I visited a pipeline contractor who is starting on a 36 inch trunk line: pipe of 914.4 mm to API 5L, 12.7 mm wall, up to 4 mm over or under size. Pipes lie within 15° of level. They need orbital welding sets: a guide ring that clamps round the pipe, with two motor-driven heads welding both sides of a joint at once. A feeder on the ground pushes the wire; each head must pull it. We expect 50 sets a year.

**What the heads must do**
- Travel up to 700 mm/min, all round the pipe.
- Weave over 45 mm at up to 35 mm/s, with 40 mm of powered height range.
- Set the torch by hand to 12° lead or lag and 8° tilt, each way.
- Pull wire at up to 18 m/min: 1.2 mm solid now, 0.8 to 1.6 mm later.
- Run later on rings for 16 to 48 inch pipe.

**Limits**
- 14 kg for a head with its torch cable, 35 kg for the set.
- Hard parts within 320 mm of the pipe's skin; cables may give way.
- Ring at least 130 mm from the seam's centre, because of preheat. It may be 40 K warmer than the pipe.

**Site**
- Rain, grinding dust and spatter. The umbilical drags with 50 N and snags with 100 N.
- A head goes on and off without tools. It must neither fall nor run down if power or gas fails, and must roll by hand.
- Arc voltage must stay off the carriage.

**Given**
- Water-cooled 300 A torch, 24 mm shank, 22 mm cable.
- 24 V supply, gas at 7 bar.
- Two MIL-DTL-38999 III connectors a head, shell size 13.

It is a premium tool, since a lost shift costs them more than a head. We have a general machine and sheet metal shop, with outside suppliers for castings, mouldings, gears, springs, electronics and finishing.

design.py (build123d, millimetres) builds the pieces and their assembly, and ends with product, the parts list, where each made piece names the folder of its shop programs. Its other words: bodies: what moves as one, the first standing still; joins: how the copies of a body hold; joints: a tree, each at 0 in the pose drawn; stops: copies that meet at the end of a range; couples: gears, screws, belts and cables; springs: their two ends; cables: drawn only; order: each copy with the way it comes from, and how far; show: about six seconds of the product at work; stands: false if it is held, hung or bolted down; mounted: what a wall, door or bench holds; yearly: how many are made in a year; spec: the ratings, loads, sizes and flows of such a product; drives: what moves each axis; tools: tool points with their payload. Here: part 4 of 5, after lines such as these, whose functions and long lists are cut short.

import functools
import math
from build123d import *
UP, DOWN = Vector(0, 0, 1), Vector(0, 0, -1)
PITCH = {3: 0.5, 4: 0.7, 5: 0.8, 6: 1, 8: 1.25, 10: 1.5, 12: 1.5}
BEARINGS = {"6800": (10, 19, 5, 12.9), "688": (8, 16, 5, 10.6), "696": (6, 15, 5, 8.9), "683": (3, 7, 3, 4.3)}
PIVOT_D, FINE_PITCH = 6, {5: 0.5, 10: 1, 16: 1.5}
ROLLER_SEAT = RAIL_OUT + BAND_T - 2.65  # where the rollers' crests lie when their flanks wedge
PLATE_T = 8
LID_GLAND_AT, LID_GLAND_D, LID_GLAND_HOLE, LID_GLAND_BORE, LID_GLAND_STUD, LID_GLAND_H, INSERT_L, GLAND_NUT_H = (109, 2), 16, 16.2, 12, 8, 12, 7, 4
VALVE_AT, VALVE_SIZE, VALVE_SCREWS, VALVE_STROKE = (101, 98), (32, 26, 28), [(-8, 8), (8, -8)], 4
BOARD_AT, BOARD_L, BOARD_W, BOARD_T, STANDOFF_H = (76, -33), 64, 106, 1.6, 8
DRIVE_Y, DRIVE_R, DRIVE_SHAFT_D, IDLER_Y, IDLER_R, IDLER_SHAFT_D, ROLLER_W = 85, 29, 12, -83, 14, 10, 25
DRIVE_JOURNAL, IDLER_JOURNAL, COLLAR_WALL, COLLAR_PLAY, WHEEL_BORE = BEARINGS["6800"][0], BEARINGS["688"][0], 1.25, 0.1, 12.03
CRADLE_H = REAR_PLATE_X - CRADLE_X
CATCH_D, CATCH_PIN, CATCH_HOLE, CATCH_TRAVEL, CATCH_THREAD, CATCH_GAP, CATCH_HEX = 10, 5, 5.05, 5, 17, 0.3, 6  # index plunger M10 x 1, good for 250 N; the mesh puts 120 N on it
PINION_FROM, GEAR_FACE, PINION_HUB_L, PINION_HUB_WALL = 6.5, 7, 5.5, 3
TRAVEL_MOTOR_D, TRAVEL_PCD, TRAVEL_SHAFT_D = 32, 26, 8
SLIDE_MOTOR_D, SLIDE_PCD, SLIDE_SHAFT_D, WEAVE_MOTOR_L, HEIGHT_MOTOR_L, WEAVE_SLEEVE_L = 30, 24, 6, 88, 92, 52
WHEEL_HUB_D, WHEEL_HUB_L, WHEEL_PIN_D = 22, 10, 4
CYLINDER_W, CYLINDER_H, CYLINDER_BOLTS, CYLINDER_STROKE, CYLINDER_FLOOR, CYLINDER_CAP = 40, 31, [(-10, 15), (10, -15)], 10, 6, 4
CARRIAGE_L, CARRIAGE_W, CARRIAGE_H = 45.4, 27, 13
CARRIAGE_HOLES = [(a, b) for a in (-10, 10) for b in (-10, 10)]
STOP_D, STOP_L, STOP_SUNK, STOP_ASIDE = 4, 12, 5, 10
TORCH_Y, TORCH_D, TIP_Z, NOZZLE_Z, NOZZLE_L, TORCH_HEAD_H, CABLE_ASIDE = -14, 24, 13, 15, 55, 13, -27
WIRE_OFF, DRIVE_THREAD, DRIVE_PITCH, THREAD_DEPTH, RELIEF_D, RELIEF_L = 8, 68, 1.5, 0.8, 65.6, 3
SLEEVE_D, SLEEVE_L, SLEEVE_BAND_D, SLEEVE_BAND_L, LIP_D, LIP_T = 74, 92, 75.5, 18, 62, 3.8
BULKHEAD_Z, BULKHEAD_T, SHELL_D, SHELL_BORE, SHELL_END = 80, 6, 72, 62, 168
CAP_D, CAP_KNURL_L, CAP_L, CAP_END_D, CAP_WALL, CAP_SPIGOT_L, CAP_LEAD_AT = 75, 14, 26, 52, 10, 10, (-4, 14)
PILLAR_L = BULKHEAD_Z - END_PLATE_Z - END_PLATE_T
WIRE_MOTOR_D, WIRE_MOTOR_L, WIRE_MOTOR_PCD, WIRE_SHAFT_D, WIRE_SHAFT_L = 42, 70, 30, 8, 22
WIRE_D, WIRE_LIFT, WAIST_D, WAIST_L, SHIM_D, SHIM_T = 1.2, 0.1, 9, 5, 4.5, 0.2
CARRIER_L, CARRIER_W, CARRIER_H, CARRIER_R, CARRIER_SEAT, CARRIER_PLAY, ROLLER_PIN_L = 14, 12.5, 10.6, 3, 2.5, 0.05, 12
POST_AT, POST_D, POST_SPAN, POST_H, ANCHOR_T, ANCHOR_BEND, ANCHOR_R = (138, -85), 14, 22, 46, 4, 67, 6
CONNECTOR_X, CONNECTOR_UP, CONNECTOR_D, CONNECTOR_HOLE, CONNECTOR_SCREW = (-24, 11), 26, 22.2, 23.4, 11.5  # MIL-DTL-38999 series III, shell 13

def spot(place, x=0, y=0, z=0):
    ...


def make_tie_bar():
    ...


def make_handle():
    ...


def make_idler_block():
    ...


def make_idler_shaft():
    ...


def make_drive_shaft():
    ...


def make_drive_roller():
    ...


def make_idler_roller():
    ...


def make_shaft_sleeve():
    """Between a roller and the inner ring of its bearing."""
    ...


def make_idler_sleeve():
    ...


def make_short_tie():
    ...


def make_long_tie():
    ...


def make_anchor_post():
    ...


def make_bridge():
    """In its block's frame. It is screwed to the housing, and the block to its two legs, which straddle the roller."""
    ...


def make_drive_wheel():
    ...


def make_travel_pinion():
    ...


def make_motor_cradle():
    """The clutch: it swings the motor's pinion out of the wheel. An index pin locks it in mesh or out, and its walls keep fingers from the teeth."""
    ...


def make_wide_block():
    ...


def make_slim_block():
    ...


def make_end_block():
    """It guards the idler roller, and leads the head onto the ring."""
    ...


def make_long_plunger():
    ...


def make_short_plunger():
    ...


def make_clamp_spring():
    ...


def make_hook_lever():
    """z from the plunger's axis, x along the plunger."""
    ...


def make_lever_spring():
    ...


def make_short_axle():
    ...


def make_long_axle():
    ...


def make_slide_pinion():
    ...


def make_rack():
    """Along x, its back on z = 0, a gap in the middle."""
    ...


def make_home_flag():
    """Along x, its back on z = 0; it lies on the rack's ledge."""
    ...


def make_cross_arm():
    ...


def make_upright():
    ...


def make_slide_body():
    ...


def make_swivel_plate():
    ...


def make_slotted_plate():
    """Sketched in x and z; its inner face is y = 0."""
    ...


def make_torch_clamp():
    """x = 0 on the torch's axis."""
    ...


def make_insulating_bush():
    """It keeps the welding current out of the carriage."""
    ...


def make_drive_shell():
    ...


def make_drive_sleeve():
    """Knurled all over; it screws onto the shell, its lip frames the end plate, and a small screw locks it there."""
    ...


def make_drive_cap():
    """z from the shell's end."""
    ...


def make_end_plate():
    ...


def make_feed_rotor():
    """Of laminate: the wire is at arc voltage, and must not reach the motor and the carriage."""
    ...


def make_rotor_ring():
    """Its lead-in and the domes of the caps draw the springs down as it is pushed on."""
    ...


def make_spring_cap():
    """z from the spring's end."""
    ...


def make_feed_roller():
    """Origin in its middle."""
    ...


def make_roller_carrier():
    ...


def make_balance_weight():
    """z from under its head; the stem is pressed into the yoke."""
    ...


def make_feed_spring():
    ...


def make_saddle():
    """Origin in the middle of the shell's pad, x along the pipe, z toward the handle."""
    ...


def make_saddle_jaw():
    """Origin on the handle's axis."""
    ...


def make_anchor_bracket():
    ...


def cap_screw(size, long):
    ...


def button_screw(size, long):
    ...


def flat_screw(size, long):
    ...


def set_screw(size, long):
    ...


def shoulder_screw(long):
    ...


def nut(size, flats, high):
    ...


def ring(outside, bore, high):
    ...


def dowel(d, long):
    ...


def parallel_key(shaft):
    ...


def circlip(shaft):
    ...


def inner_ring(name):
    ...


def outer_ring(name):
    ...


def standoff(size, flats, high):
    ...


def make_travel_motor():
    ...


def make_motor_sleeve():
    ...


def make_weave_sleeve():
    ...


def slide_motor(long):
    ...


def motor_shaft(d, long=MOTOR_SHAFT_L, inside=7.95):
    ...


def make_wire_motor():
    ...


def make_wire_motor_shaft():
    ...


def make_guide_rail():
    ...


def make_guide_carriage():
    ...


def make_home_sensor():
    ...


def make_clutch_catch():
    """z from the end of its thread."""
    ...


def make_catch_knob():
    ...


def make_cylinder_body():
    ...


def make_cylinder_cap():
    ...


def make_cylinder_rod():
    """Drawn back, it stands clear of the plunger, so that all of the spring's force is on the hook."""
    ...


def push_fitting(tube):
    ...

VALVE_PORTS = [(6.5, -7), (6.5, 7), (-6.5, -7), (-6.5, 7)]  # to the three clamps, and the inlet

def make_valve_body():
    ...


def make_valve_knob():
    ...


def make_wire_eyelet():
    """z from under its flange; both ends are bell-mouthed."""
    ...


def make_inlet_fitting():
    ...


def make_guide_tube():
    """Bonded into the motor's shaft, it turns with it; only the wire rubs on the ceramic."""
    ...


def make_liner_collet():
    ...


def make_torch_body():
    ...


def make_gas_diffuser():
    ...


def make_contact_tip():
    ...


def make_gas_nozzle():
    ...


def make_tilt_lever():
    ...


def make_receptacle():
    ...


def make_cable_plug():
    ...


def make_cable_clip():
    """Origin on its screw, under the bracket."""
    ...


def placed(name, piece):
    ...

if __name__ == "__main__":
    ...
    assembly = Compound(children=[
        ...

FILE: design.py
        *placed("Tie bar", make_tie_bar()),  # Tie bar
        *placed("Tie bar screw", cap_screw(4, 12)),  # Tie bar screw
        *placed("Handle", make_handle()),  # Handle
        *placed("Handle screw", cap_screw(4, 20)),  # Handle screw
        *placed("Clamp valve", make_valve_body()),  # Clamp valve
        *placed("Valve knob", make_valve_knob()),  # Valve knob
        *placed("Valve screw", cap_screw(3, 16)),  # Valve screw
        *placed("Gas fitting", push_fitting(4)),  # Gas fitting
        *placed("Gas inlet", push_fitting(6)),  # Gas inlet
        *placed("Drive shaft", make_drive_shaft()),  # Drive shaft
        *placed("Drive wheel", make_drive_wheel()),  # Drive wheel
        *placed("Wheel pin", dowel(WHEEL_PIN_D, 20)),  # Wheel pin
        *placed("Key", parallel_key(DRIVE_JOURNAL)),  # Key
        *placed("Drive roller", make_drive_roller()),  # Drive roller
        *placed("Shaft sleeve", make_shaft_sleeve()),  # Shaft sleeve
        *placed("Shaft circlip", circlip(DRIVE_JOURNAL)),  # Shaft circlip
        *placed("Shaft bearing inner", inner_ring("6800")),  # Shaft bearing inner
        *placed("Shaft bearing outer", outer_ring("6800")),  # Shaft bearing outer
        *placed("Idler block", make_idler_block()),  # Idler block
        *placed("Idler block screw", cap_screw(4, 25)),  # Idler block screw
        *placed("Idler shaft", make_idler_shaft()),  # Idler shaft
        *placed("Idler key", parallel_key(IDLER_JOURNAL)),  # Idler key
        *placed("Idler roller", make_idler_roller()),  # Idler roller
        *placed("Idler sleeve", make_idler_sleeve()),  # Idler sleeve
        *placed("Idler circlip", circlip(IDLER_JOURNAL)),  # Idler circlip
        *placed("Idler bearing inner", inner_ring("688")),  # Idler bearing inner
        *placed("Idler bearing outer", outer_ring("688")),  # Idler bearing outer
        *placed("Motor cradle", make_motor_cradle()),  # Motor cradle
        *placed("Cradle pivot", shoulder_screw(CRADLE_H)),  # Cradle pivot
        *placed("Cradle guide", shoulder_screw(CRADLE_H)),  # Cradle guide
        *placed("Clutch catch", make_clutch_catch()),  # Clutch catch
        *placed("Catch knob", make_catch_knob()),  # Catch knob
        *placed("Catch nut", nut(CATCH_D, 16, 5)),  # Catch nut
        *placed("Travel motor", make_travel_motor()),  # Travel motor
        *placed("Motor sleeve", make_motor_sleeve()),  # Motor sleeve
        *placed("Travel motor shaft", motor_shaft(TRAVEL_SHAFT_D)),  # Travel motor shaft
        *placed("Travel pinion", make_travel_pinion()),  # Travel pinion
        *placed("Motor screw", button_screw(3, 10)),  # Motor screw
        *placed("Pinion set screw", set_screw(3, PINION_HUB_WALL)),  # Pinion set screw
        *placed("Wide block", make_wide_block()),  # Wide block
        *placed("Slim block", make_slim_block()),  # Slim block
        *placed("End block", make_end_block()),  # End block
        *placed("Short tie", make_short_tie()),  # Short tie
        *placed("Long tie", make_long_tie()),  # Long tie
        *placed("Tie bolt", cap_screw(5, 70)),  # Tie bolt
        *placed("Long tie bolt", cap_screw(5, 90)),  # Long tie bolt
        *placed("Bridge", make_bridge()),  # Bridge
        *placed("Bridge screw", cap_screw(4, 35)),  # Bridge screw
        *placed("Slim block screw", cap_screw(4, 35)),  # Slim block screw
        *placed("End block screw", cap_screw(4, 25)),  # End block screw
        *placed("Clamp cylinder", make_cylinder_body()),  # Clamp cylinder
        *placed("Cylinder cap", make_cylinder_cap()),  # Cylinder cap
        *placed("Cylinder screw", cap_screw(3, 35)),  # Cylinder screw
        *placed("Cylinder rod", make_cylinder_rod()),  # Cylinder rod
        *placed("Clamp spring", make_clamp_spring()),  # Clamp spring
        *placed("Long plunger", make_long_plunger()),  # Long plunger
        *placed("Short plunger", make_short_plunger()),  # Short plunger
        *placed("Short axle", make_short_axle()),  # Short axle
        *placed("Long axle", make_long_axle()),  # Long axle
        *placed("Hook bearing inner", inner_ring("696")),  # Hook bearing inner
        *placed("Hook bearing outer", outer_ring("696")),  # Hook bearing outer
        *placed("Hook circlip", circlip(BEARINGS["696"][0])),  # Hook circlip

        *placed("Hook lever", make_hook_lever()),  # Hook lever
        *placed("Lever spring", make_lever_spring()),  # Lever spring
        *placed("Lever keeper", set_screw(3, 12)),  # Lever keeper
        *placed("Nose screw", button_screw(5, 6)),  # Nose screw
        *placed("Weave motor", slide_motor(WEAVE_MOTOR_L)),  # Weave motor
        *placed("Weave motor shaft", motor_shaft(SLIDE_SHAFT_D)),  # Weave motor shaft
        *placed("Weave sleeve", make_weave_sleeve()),  # Weave sleeve
        *placed("Height motor", slide_motor(HEIGHT_MOTOR_L)),  # Height motor
        *placed("Height motor shaft", motor_shaft(SLIDE_SHAFT_D)),  # Height motor shaft
        *placed("Slide pinion", make_slide_pinion()),  # Slide pinion
        *placed("Rack", make_rack()),  # Rack
        *placed("Rack screw", button_screw(3, 16)),  # Rack screw
        *placed("Guide rail", make_guide_rail()),  # Guide rail
        *placed("Guide screw", cap_screw(3, 8)),  # Guide screw
        *placed("Guide carriage", make_guide_carriage()),  # Guide carriage
        *placed("Carriage screw", cap_screw(3, 8)),  # Carriage screw
        *placed("Upright screw", cap_screw(3, 6)),  # Upright screw
        *placed("Stop pin", dowel(STOP_D, STOP_L)),  # Stop pin
        *placed("Home sensor", make_home_sensor()),  # Home sensor
        *placed("Sensor nut", nut(5, 7, 2.5)),  # Sensor nut
        *placed("Home flag", make_home_flag()),  # Home flag
        *placed("Flag screw", cap_screw(3, 20)),  # Flag screw
        *placed("Cross arm", make_cross_arm()),  # Cross arm
        *placed("Upright", make_upright()),  # Upright
        *placed("Arm screw", cap_screw(4, 12)),  # Arm screw
        *placed("Slide body", make_slide_body()),  # Slide body
        *placed("Swivel pivot", shoulder_screw(PLATE_T)),  # Swivel pivot
        *placed("Swivel washer", ring(10, 5.3, 1)),  # Swivel washer
        *placed("Swivel clamp screw", cap_screw(5, 20)),  # Swivel clamp screw
        *placed("Swivel plate", make_swivel_plate()),  # Swivel plate
        *placed("Slotted plate", make_slotted_plate()),  # Slotted plate
        *placed("Slotted plate screw", cap_screw(4, 12)),  # Slotted plate screw
        *placed("Torch clamp", make_torch_clamp()),  # Torch clamp
        *placed("Torch clamp screw", cap_screw(5, 35)),  # Torch clamp screw
        *placed("Lever washer", ring(12, 6.4, 1.6)),  # Lever washer
        *placed("Tilt lever", make_tilt_lever()),  # Tilt lever
        *placed("Insulating bush", make_insulating_bush()),  # Insulating bush
        *placed("Torch body", make_torch_body()),  # Torch body
        *placed("Gas diffuser", make_gas_diffuser()),  # Gas diffuser
        *placed("Contact tip", make_contact_tip()),  # Contact tip
        *placed("Gas nozzle", make_gas_nozzle()),  # Gas nozzle
        *placed("Saddle", make_saddle()),  # Saddle
        *placed("Saddle jaw", make_saddle_jaw()),  # Saddle jaw
        *placed("Saddle screw", cap_screw(4, 16)),  # Saddle screw
        *placed("Jaw screw", cap_screw(4, 20)),  # Jaw screw
        *placed("Drive shell", make_drive_shell()),  # Drive shell
        *placed("Drive sleeve", make_drive_sleeve()),  # Drive sleeve
        *placed("Sleeve screw", button_screw(3, 6)),  # Sleeve screw
        *placed("Drive cap", make_drive_cap()),  # Drive cap
        *placed("Cap set screw", set_screw(4, 6)),  # Cap set screw
        *placed("Inlet fitting", make_inlet_fitting()),  # Inlet fitting
        *placed("Guide tube", make_guide_tube()),  # Guide tube
        *placed("Pillar", standoff(4, 7, PILLAR_L)),  # Pillar
        *placed("End plate", make_end_plate()),  # End plate
        *placed("Liner collet", make_liner_collet()),  # Liner collet
        *placed("End plate screw", cap_screw(4, 8)),  # End plate screw
        *placed("Wire motor", make_wire_motor()),  # Wire motor
        *placed("Wire motor screw", button_screw(4, 10)),  # Wire motor screw
        *placed("Wire motor shaft", make_wire_motor_shaft()),  # Wire motor shaft
        *placed("Feed rotor", make_feed_rotor()),  # Feed rotor
        *placed("Rotor set screw", set_screw(4, 10)),  # Rotor set screw
        *placed("Wire eyelet", make_wire_eyelet()),  # Wire eyelet
        *placed("Rotor ring", make_rotor_ring()),  # Rotor ring
        *placed("Ring screw", flat_screw(3, 10)),  # Ring screw
        *placed("Roller carrier", make_roller_carrier()),  # Roller carrier
        *placed("Balance weight", make_balance_weight()),  # Balance weight
        *placed("Feed spring", make_feed_spring()),  # Feed spring
        *placed("Spring cap", make_spring_cap()),  # Spring cap
        *placed("Roller pin", dowel(3, ROLLER_PIN_L)),  # Roller pin
        *placed("Roller shim", ring(SHIM_D, 3.05, SHIM_T)),  # Roller shim
        *placed("Feed bearing inner", inner_ring("683")),  # Feed bearing inner
        *placed("Feed bearing outer", outer_ring("683")),  # Feed bearing outer
        *placed("Feed roller", make_feed_roller()),  # Feed roller
        *placed("Anchor post", make_anchor_post()),  # Anchor post
        *placed("Anchor bracket", make_anchor_bracket()),  # Anchor bracket
        *placed("Anchor bolt", cap_screw(5, 60)),  # Anchor bolt
        *placed("Receptacle", make_receptacle()),  # Receptacle
        *placed("Cable plug", make_cable_plug()),  # Cable plug
        *placed("Receptacle screw", cap_screw(3, 6)),  # Receptacle screw
        *placed("Cable clip", make_cable_clip()),  # Cable clip
        *placed("Clip screw", button_screw(6, 12)),  # Clip screw
        *placed("Clip nut", nut(6, 10, 5.2)),  # Clip nut
    ])


# ---------------------------------------------------------------- the product

AL, SHEET, STAINLESS, GEAR_STEEL, BRASS = "aluminium 6061-T6", "aluminium 5052-H32", "stainless steel 303", "alloy steel 42CrMo4", "brass C360"
BLACK, BLUE_BLACK, GLOSS, GREY = "#3b3e45 anodised aluminium", "#3c4058 anodised aluminium", "#16171b anodised aluminium", "#62646a anodised aluminium"
BRIGHT, PALE, WHITE, MOTOR, PLATED = "aluminium", "#e4e4de paint", "#f1f0ec paint", "#d9d3a8 paint", "#8d9092 paint"
STEEL, DARK_STEEL = "stainless steel", "blackened steel"
WHITE_LEAD, GREY_LEAD = "#ecebe4 plastic", "#8f9092 plastic"
TRAVEL_UNIT = "planetary gear motor 32 mm, 24 V, 15 rpm, 2.5 N m, 0.6 A, encoder, spring-applied brake, shaft 8 in ball bearings"
WEAVE_UNIT = "planetary gear motor 30 mm, 24 V, 60 rpm, 0.6 N m, 0.5 A, encoder"
HEIGHT_UNIT = "planetary gear motor 30 mm, 24 V, 30 rpm, 0.6 N m, 0.3 A, encoder, spring-applied brake"
WIRE_UNIT = "hollow shaft dc motor 42 mm, 24 V, 9000 rpm, 0.08 N m, 4 A, 10 A peak, encoder"
VALVE_UNIT = "3/2 lock-out gas valve M5, turn and pull, normally vented, three outlets, 10 bar"
CYLINDER_UNIT = "free-mount air cylinder 25 x 10, 10 bar, single acting, pushing, plain rod end"
CATCH_UNIT = "spring-loaded index plunger M10 x 1, pin 5, travel 5, no rest position"
GLAND_UNIT = "brass cable gland M16 x 1.5, IP66, with slit insert for three leads of 3 to 3.5 mm"
TRAVEL_RATIO = ROLLER_SEAT / DRIVE_R
NECK_Z = NOZZLE_Z + NOZZLE_L - 12


def made(folder, material, finish, **more):
    return {"folder": folder, "material": material, "finish": finish, **more}


def bought(name, finish=None, material=None, grams=None, threads=None, **more):
    return {key: value for key, value in {"bought": name, "finish": finish, "material": material, "grams": grams, "threads": threads, **more}.items() if value}


def male(d, start, end, pitch=None, outside=True):
    start, end = [at if isinstance(at, tuple) else (0, 0, at) for at in (start, end)]
    return {"male": outside, "d": d, "pitch": pitch or PITCH[d], "from": start, "to": end}


def female(d, start, end, pitch=None):
    return male(d, start, end, pitch, outside=False)


def face_threads(size, pcd):
    return [female(size, (0, s * pcd / 2, 0), (0, s * pcd / 2, -6)) for s in (-1, 1)]


# Alloy steel is bought quenched and tempered. Screws without a lock nut are set with thread locker.
PIECES = {
    "Pipe": bought("steel pipe 914.4 x 12.7, butt joint", "#9a6433 paint", "mild steel S235", 450000, prop=True),
    "Ring rail": made("ring_rail", AL, BRIGHT),
    "Band": bought("ribbed belt 5PL, cut to 1558 with lapped ends", "#34373d rubber", "rubber CR", 250),
    "Cross tube": made("cross_tube", "aluminium 6063-T6", BRIGHT),
    "End bar": made("end_bar", AL, BRIGHT),
    "Rail screw": bought("ISO10642 M4x12"),
    "Rail nut": bought("ISO4032 M4"),
    "Bar screw": bought("ISO10642 M5x16"),
    "Hinge leaf": made("hinge_leaf", "mild steel S235", "zinc steel"),
    "Latch lug": made("latch_lug", "mild steel S235", "zinc steel"),
    "Leaf screw": bought("ISO4762 M5x20"),
    "Hinge bolt": bought("ISO4762 M5x70"),
    "Hinge nut": bought("ISO7040 M5"),
    "Draw spring": bought("die spring ISO 10243, 16 x 32, extra heavy, 89 N/mm", DARK_STEEL, "spring steel", 20),
    "Draw washer": bought("ISO7089 M6"),
    "Draw bolt": bought("ROD M6x170"),
    "Draw bolt head": bought("ISO7040 M6"),
    "Draw nut": bought("ISO4032 M6"),
    "Housing": made("housing", AL, BLACK),
    "Deck": made("deck", AL, BLACK),
    "Deck screw": bought("ISO10642 M4x16"),
    "Dowel": bought("ISO2338 4x10"),
    "Lid": made("lid", SHEET, BLACK),
    "Lid gasket": made("lid_gasket", "foam", "black rubber"),
    "Lid screw": bought("ISO10642 M3x12"),
    "Switch plate screw": bought("ISO7380 M3x10"),
    "Lid gland": bought(GLAND_UNIT, "nickel", "brass", 21, [male(LID_GLAND_D, 0, -LID_GLAND_STUD, FINE_PITCH[LID_GLAND_D])]),
    "Gland insert": bought(GLAND_UNIT, "black rubber", "rubber", 0.8),
    "Gland nut": bought("gland lock nut M16 x 1.5, 20 across flats", "nickel", "brass", 5, [female(LID_GLAND_D, 0, GLAND_NUT_H, FINE_PITCH[LID_GLAND_D])]),
    "Cable gland": bought("slit strain relief bush for 7 mm cable, hole 14", "black rubber", "rubber", 5),
    "Lead bush": bought("slit strain relief bush for 4 mm lead, hole 12", "black rubber", "rubber", 1),
    "Lead sleeve": bought("cable grip sleeve for 4 mm lead, hole 6.8", "black rubber", "rubber", 0.3),
    "Blanking screw": bought("ISO4026 M6x4"),
    "Switch plate": made("switch_plate", SHEET, BLACK),
    "Direction switch": bought("sealed toggle switch, one pole, 24 V 3 A, bush M6 x 0.75", "nickel", "brass", 6, [male(6, 0, 8, 0.75)]),
    "Switch nut": bought("bush nut M6 x 0.75, 8 across flats", "nickel", "brass", 0.5, [female(6, 0, 2, 0.75)]),
    "Standoff": bought("brass board pillar M3, 8 high, with stud", "brass", "brass", 1.8, [male(3, 0, -6), female(3, STANDOFF_H, STANDOFF_H - 6)]),
    "Junction board": made("junction_board", "FR4", "green plastic"),
    "Board screw": bought("ISO7380 M3x6"),
    "Front plate": made("front_plate", AL, BLACK),
    "Rear plate": made("rear_plate", AL, BLACK),
    "Plate screw": bought("ISO4762 M5x16"),
    "Tie bar": made("tie_bar", AL, BLACK),
    "Tie bar screw": bought("ISO4762 M4x12"),
    "Handle": made("handle", "structural steel S355", "black paint"),
    "Handle screw": bought("ISO4762 M4x20"),
    "Clamp valve": bought(VALVE_UNIT, BLACK, "aluminium", 60, [*[female(3, (0, y, z), (9, y, z)) for y, z in VALVE_SCREWS], *[female(5, (VALVE_SIZE[0], y, z), (VALVE_SIZE[0] - 5, y, z)) for y, z in VALVE_PORTS]]),
    "Valve knob": bought(VALVE_UNIT, "#9c2a34 plastic", "ABS", 5),
    "Valve screw": bought("ISO4762 M3x16"),
    "Gas fitting": bought("push-in gas fitting M5 for 4 mm tube, 10 bar", "nickel", "brass", 7.6, [male(5, 0, -4)]),
    "Gas inlet": bought("push-in gas fitting M5 for 6 mm tube, 10 bar", "brass", "brass", 9, [male(5, 0, -4)]),
    "Drive shaft": made("drive_shaft", STAINLESS, STEEL),
    "Drive wheel": made("drive_wheel", GEAR_STEEL, DARK_STEEL),
    "Wheel pin": bought("ISO2338 4x20"),
    "Key": bought("parallel key A 3 x 3 x 16, DIN 6885", STEEL, "steel C45", 1.1),
    "Drive roller": made("drive_roller", "aluminium 7075-T6", BLACK),
    "Shaft sleeve": made("shaft_sleeve", STAINLESS, STEEL),
    "Shaft circlip": bought("shaft circlip DIN 471 10 x 1, groove 9.6 x 1.1", DARK_STEEL, "spring steel", 0.4, flexible=True),
    "Shaft bearing inner": bought("BEARING 6800"),
    "Shaft bearing outer": bought("BEARING 6800"),
    "Idler block": made("idler_block", AL, BRIGHT),
    "Idler block screw": bought("ISO4762 M4x25"),
    "Idler shaft": made("idler_shaft", STAINLESS, STEEL),
    "Idler key": bought("parallel key A 2 x 2 x 12, DIN 6885", STEEL, "steel C45", 0.4),
    "Idler roller": made("idler_roller", STAINLESS, STEEL),
    "Idler sleeve": made("idler_sleeve", STAINLESS, STEEL),
    "Idler circlip": bought("shaft circlip DIN 471 8 x 0.8, groove 7.6 x 0.9", DARK_STEEL, "spring steel", 0.2, flexible=True),
    "Idler bearing inner": bought("BEARING 688"),
    "Idler bearing outer": bought("BEARING 688"),
    "Motor cradle": made("motor_cradle", AL, GREY),
    "Cradle pivot": bought("shoulder screw 6 x 16, M5 x 7.5, 12.9", DARK_STEEL, "alloy steel", 7, [male(5, 0, -7.5)]),
    "Cradle guide": bought("shoulder screw 6 x 16, M5 x 7.5, 12.9", DARK_STEEL, "alloy steel", 7, [male(5, 0, -7.5)]),
    "Clutch catch": bought(CATCH_UNIT, DARK_STEEL, "steel", 12, [male(CATCH_D, 0, CATCH_THREAD, FINE_PITCH[CATCH_D])]),
    "Catch knob": bought(CATCH_UNIT, "black plastic", "steel", 10),
    "Catch nut": bought("thin lock nut M10 x 1, 16 across flats", DARK_STEEL, "steel", 5.5, [female(CATCH_D, 0, 5, FINE_PITCH[CATCH_D])]),
    "Travel motor": bought(TRAVEL_UNIT, MOTOR, "steel", 350, face_threads(3, TRAVEL_PCD)),
    "Motor sleeve": bought("silicone glass heat sleeve 32 x 40, 64 long", "#6f7478 rubber", "silicone", 30),
    "Travel motor shaft": bought(TRAVEL_UNIT, STEEL, "steel C45", 10),
    "Travel pinion": made("travel_pinion", GEAR_STEEL, DARK_STEEL),
    "Motor screw": bought("ISO7380 M3x10"),
    "Pinion set screw": bought("ISO4026 M3x3"),
    "Wide block": made("wide_block", AL, BLUE_BLACK),
    "Slim block": made("slim_block", AL, BLUE_BLACK),
    "End block": made("end_block", AL, BLUE_BLACK),
    "Short tie": made("short_tie", AL, GREY),
    "Long tie": made("long_tie", AL, GREY),
    "Tie bolt": bought("ISO4762 M5x70"),
    "Long tie bolt": bought("ISO4762 M5x90"),
    "Bridge": made("bridge", AL, BLACK),
    "Bridge screw": bought("ISO4762 M4x35"),
    "Slim block screw": bought("ISO4762 M4x35"),
    "End block screw": bought("ISO4762 M4x25"),
    "Clamp cylinder": bought(CYLINDER_UNIT, PALE, "aluminium", 66, [female(5, (0, CYLINDER_W / 2, CYLINDER_H - 8), (0, CYLINDER_W / 2 - 5, CYLINDER_H - 8))]),
    "Cylinder cap": bought(CYLINDER_UNIT, "#5a9fd4 paint", "aluminium", 5),
    "Cylinder screw": bought("ISO4762 M3x35"),
    "Cylinder rod": bought(CYLINDER_UNIT, STEEL, "stainless steel", 25),
    "Clamp spring": made("clamp_spring", "spring steel", DARK_STEEL),
    "Long plunger": made("long_plunger", STAINLESS, STEEL),
    "Short plunger": made("short_plunger", STAINLESS, STEEL),
    "Short axle": made("short_axle", GEAR_STEEL, DARK_STEEL),
    "Long axle": made("long_axle", GEAR_STEEL, DARK_STEEL),
    "Hook bearing inner": bought("BEARING 696"),
    "Hook bearing outer": bought("BEARING 696"),
    "Hook circlip": bought("shaft circlip DIN 471 6 x 0.7, groove 5.7 x 0.8", DARK_STEEL, "spring steel", 0.1, flexible=True),
    "Hook lever": made("hook_lever", GEAR_STEEL, DARK_STEEL),
    "Lever spring": made("lever_spring", "spring steel", DARK_STEEL),
    "Lever keeper": bought("ISO4026 M3x12"),
    "Nose screw": bought("ISO7380 M5x6"),
    "Weave motor": bought(WEAVE_UNIT, MOTOR, "steel", 260, face_threads(3, SLIDE_PCD)),
    "Weave motor shaft": bought(WEAVE_UNIT, STEEL, "steel C45", 6),
    "Weave sleeve": bought("silicone glass heat sleeve 30 x 33, 52 long", "#4a4d52 rubber", "silicone", 10),
    "Height motor": bought(HEIGHT_UNIT, MOTOR, "steel", 280, face_threads(3, SLIDE_PCD)),
    "Height motor shaft": bought(HEIGHT_UNIT, STEEL, "steel C45", 6),
    "Slide pinion": made("slide_pinion", GEAR_STEEL, DARK_STEEL),
    "Rack": made("rack", GEAR_STEEL, DARK_STEEL),
    "Rack screw": bought("ISO7380 M3x16"),
    "Guide rail": bought("profile rail and carriage miniature 12, long, 120 long, 3.72 kN", "ground steel", "bearing steel", 78),
    "Guide screw": bought("ISO4762 M3x8"),
    "Guide carriage": bought("profile rail and carriage miniature 12, long, 120 long, 3.72 kN", "ground steel", "bearing steel", 54, [female(3, (a, b, CARRIAGE_H), (a, b, CARRIAGE_H - 3.5)) for a, b in CARRIAGE_HOLES]),
    "Carriage screw": bought("ISO4762 M3x8"),
    "Upright screw": bought("ISO4762 M3x6"),
    "Stop pin": bought("ISO2338 4x12"),
    "Home sensor": bought("inductive proximity sensor M5 x 0.5, 24 V, NPN, 1 mm", STEEL, "stainless steel", 4, [male(5, 0, 20, FINE_PITCH[5])]),
    "Sensor nut": bought("thin lock nut M5 x 0.5, 7 across flats", "nickel", "brass", 0.5, [female(5, 0, 2.5, FINE_PITCH[5])]),
    "Home flag": made("home_flag", "mild steel S235", "zinc steel"),
    "Flag screw": bought("ISO4762 M3x20"),
    "Cross arm": made("cross_arm", AL, BRIGHT),
    "Upright": made("upright", AL, GREY),
    "Arm screw": bought("ISO4762 M4x12"),
    "Slide body": made("slide_body", AL, WHITE),
    "Swivel pivot": bought("shoulder screw 6 x 8, M5 x 7.5, 12.9", DARK_STEEL, "alloy steel", 5, [male(5, 0, -7.5)]),
    "Swivel washer": bought("ISO7089 M5"),
    "Swivel clamp screw": bought("ISO4762 M5x20"),
    "Swivel plate": made("swivel_plate", AL, WHITE),
    "Slotted plate": made("slotted_plate", AL, WHITE),
    "Slotted plate screw": bought("ISO4762 M4x12"),
    "Torch clamp": made("torch_clamp", AL, WHITE),
    "Torch clamp screw": bought("ISO4762 M5x35"),
    "Lever washer": bought("ISO7089 M6"),
    "Tilt lever": bought("indexing handle 45 long, stud M6 x 16", "black paint", "zinc", 37, [male(6, 0, -16)]),
    "Insulating bush": made("insulating_bush", "phenolic laminate", "#cdbf94 plastic"),
    "Torch body": bought("water-cooled machine torch body 300 A, shank 24", "#a9ada6 paint", "brass", 400, [male(18, NECK_Z, NECK_Z + 12, 1.5), female(10, NECK_Z, NECK_Z + 9, 1)]),
    "Gas diffuser": bought("gas diffuser and tip holder M10 x 1 to M6", "brass", "brass", 14, [male(10, NECK_Z, NECK_Z + 8, 1), female(6, TIP_Z + 22, TIP_Z + 30)]),
    "Contact tip": bought("contact tip M6 for 1.2 mm wire", "copper", "copper", 10, [male(6, TIP_Z + 22, TIP_Z + 29)]),
    "Gas nozzle": bought("insulated gas nozzle, bore 16, M18 x 1.5", "copper", "copper", 65, [female(18, NECK_Z, NECK_Z + 12, 1.5)]),
    "Saddle": made("saddle", AL, BLACK),
    "Saddle jaw": made("saddle_jaw", AL, BLACK),
    "Saddle screw": bought("ISO4762 M4x16"),
    "Jaw screw": bought("ISO4762 M4x20"),
    "Drive shell": made("drive_shell", AL, GLOSS, threads=[male(DRIVE_THREAD, BULKHEAD_Z, SLEEVE_L - RELIEF_L, DRIVE_PITCH)]),
    "Drive sleeve": made("drive_sleeve", AL, GREY, threads=[female(DRIVE_THREAD, SLEEVE_L, BULKHEAD_Z - 2, DRIVE_PITCH)]),
    "Sleeve screw": bought("ISO7380 M3x6"),
    "Drive cap": made("drive_cap", AL, GREY),
    "Cap set screw": bought("ISO4026 M4x6"),
    "Inlet fitting": bought("insulating conduit fitting M10 for 8 mm conduit", WHITE_LEAD, "PA6", 3, [male(10, 0, -CAP_WALL)]),
    "Guide tube": bought("alumina ceramic tube 2.4 x 4, cut to 121", "#f1f0ec paint", "ceramic", 3.8),
    "Pillar": bought("brass pillar M4, 70 high, with stud", "brass", "brass", 25, [male(4, 0, -6), female(4, PILLAR_L, PILLAR_L - 8)]),
    "End plate": made("end_plate", AL, "#aebbd6 anodised aluminium"),
    "Liner collet": bought("insulating push-in collet for 6 mm liner, hole 8", "black plastic", "acetal", 2.3),
    "End plate screw": bought("ISO4762 M4x8"),
    "Wire motor": bought(WIRE_UNIT, DARK_STEEL, "steel", 445, face_threads(4, WIRE_MOTOR_PCD)),
    "Wire motor screw": bought("ISO7380 M4x10"),
    "Wire motor shaft": bought(WIRE_UNIT, STEEL, "steel C45", 31),
    "Feed rotor": made("feed_rotor", "phenolic laminate", "#cdbf94 plastic"),
    "Rotor set screw": bought("ISO4026 M4x10"),
    "Wire eyelet": bought("flanged alumina wire guide 3 x 5, bore 1.4", "#f1f0ec paint", "ceramic", 0.2),
    "Rotor ring": made("rotor_ring", "phenolic laminate", "#cdbf94 plastic"),
    "Ring screw": bought("ISO10642 M3x10"),
    "Roller carrier": made("roller_carrier", "aluminium 7075-T6", BRIGHT),
    "Balance weight": made("balance_weight", BRASS, "brass"),
    "Feed spring": made("feed_spring", "spring steel", DARK_STEEL),
    "Spring cap": made("spring_cap", "phenolic laminate", "#cdbf94 plastic"),
    "Roller pin": bought("ISO2338 3x12"),
    "Roller shim": bought("inner ring shim 3 x 4.5 x 0.2", STEEL, "spring steel", 0.014),
    "Feed bearing inner": bought("BEARING 683"),
    "Feed bearing outer": bought("BEARING 683"),
    "Feed roller": made("feed_roller", "bearing steel 100Cr6", "ground steel"),
    "Anchor post": made("anchor_post", AL, BLACK),
    "Anchor bracket": made("anchor_bracket", SHEET, BLACK),
    "Anchor bolt": bought("ISO4762 M5x60"),
    "Receptacle": bought("circular connector MIL-DTL-38999 III shell 13, wall receptacle with cable clamp", PLATED, "aluminium", 70, [male(CONNECTOR_D, -ANCHOR_T - 1, -18, 2.54)]),
    "Cable plug": bought("circular connector MIL-DTL-38999 III shell 13, straight plug with cable clamp", PLATED, "aluminium", 95, [female(CONNECTOR_D, -7, -18, 2.54)]),
    "Receptacle screw": bought("ISO4762 M3x6"),
    "Cable clip": bought("cushioned cable clamp for 22 mm, eye M6", "black paint", "steel", 18),
    "Clip screw": bought("ISO7380 M6x12"),
    "Clip nut": bought("ISO4032 M6"),
}


def way(place, direction=UP):
    """A direction of a frame, as seen from outside it."""
    return [round(v, 6) for v in spot(place, *direction) - place.position]


def group(name, steps, source, travel):
    return [{"group": name, "steps": steps}, {"put": ["@" + name], "from": source, "travel": travel}]
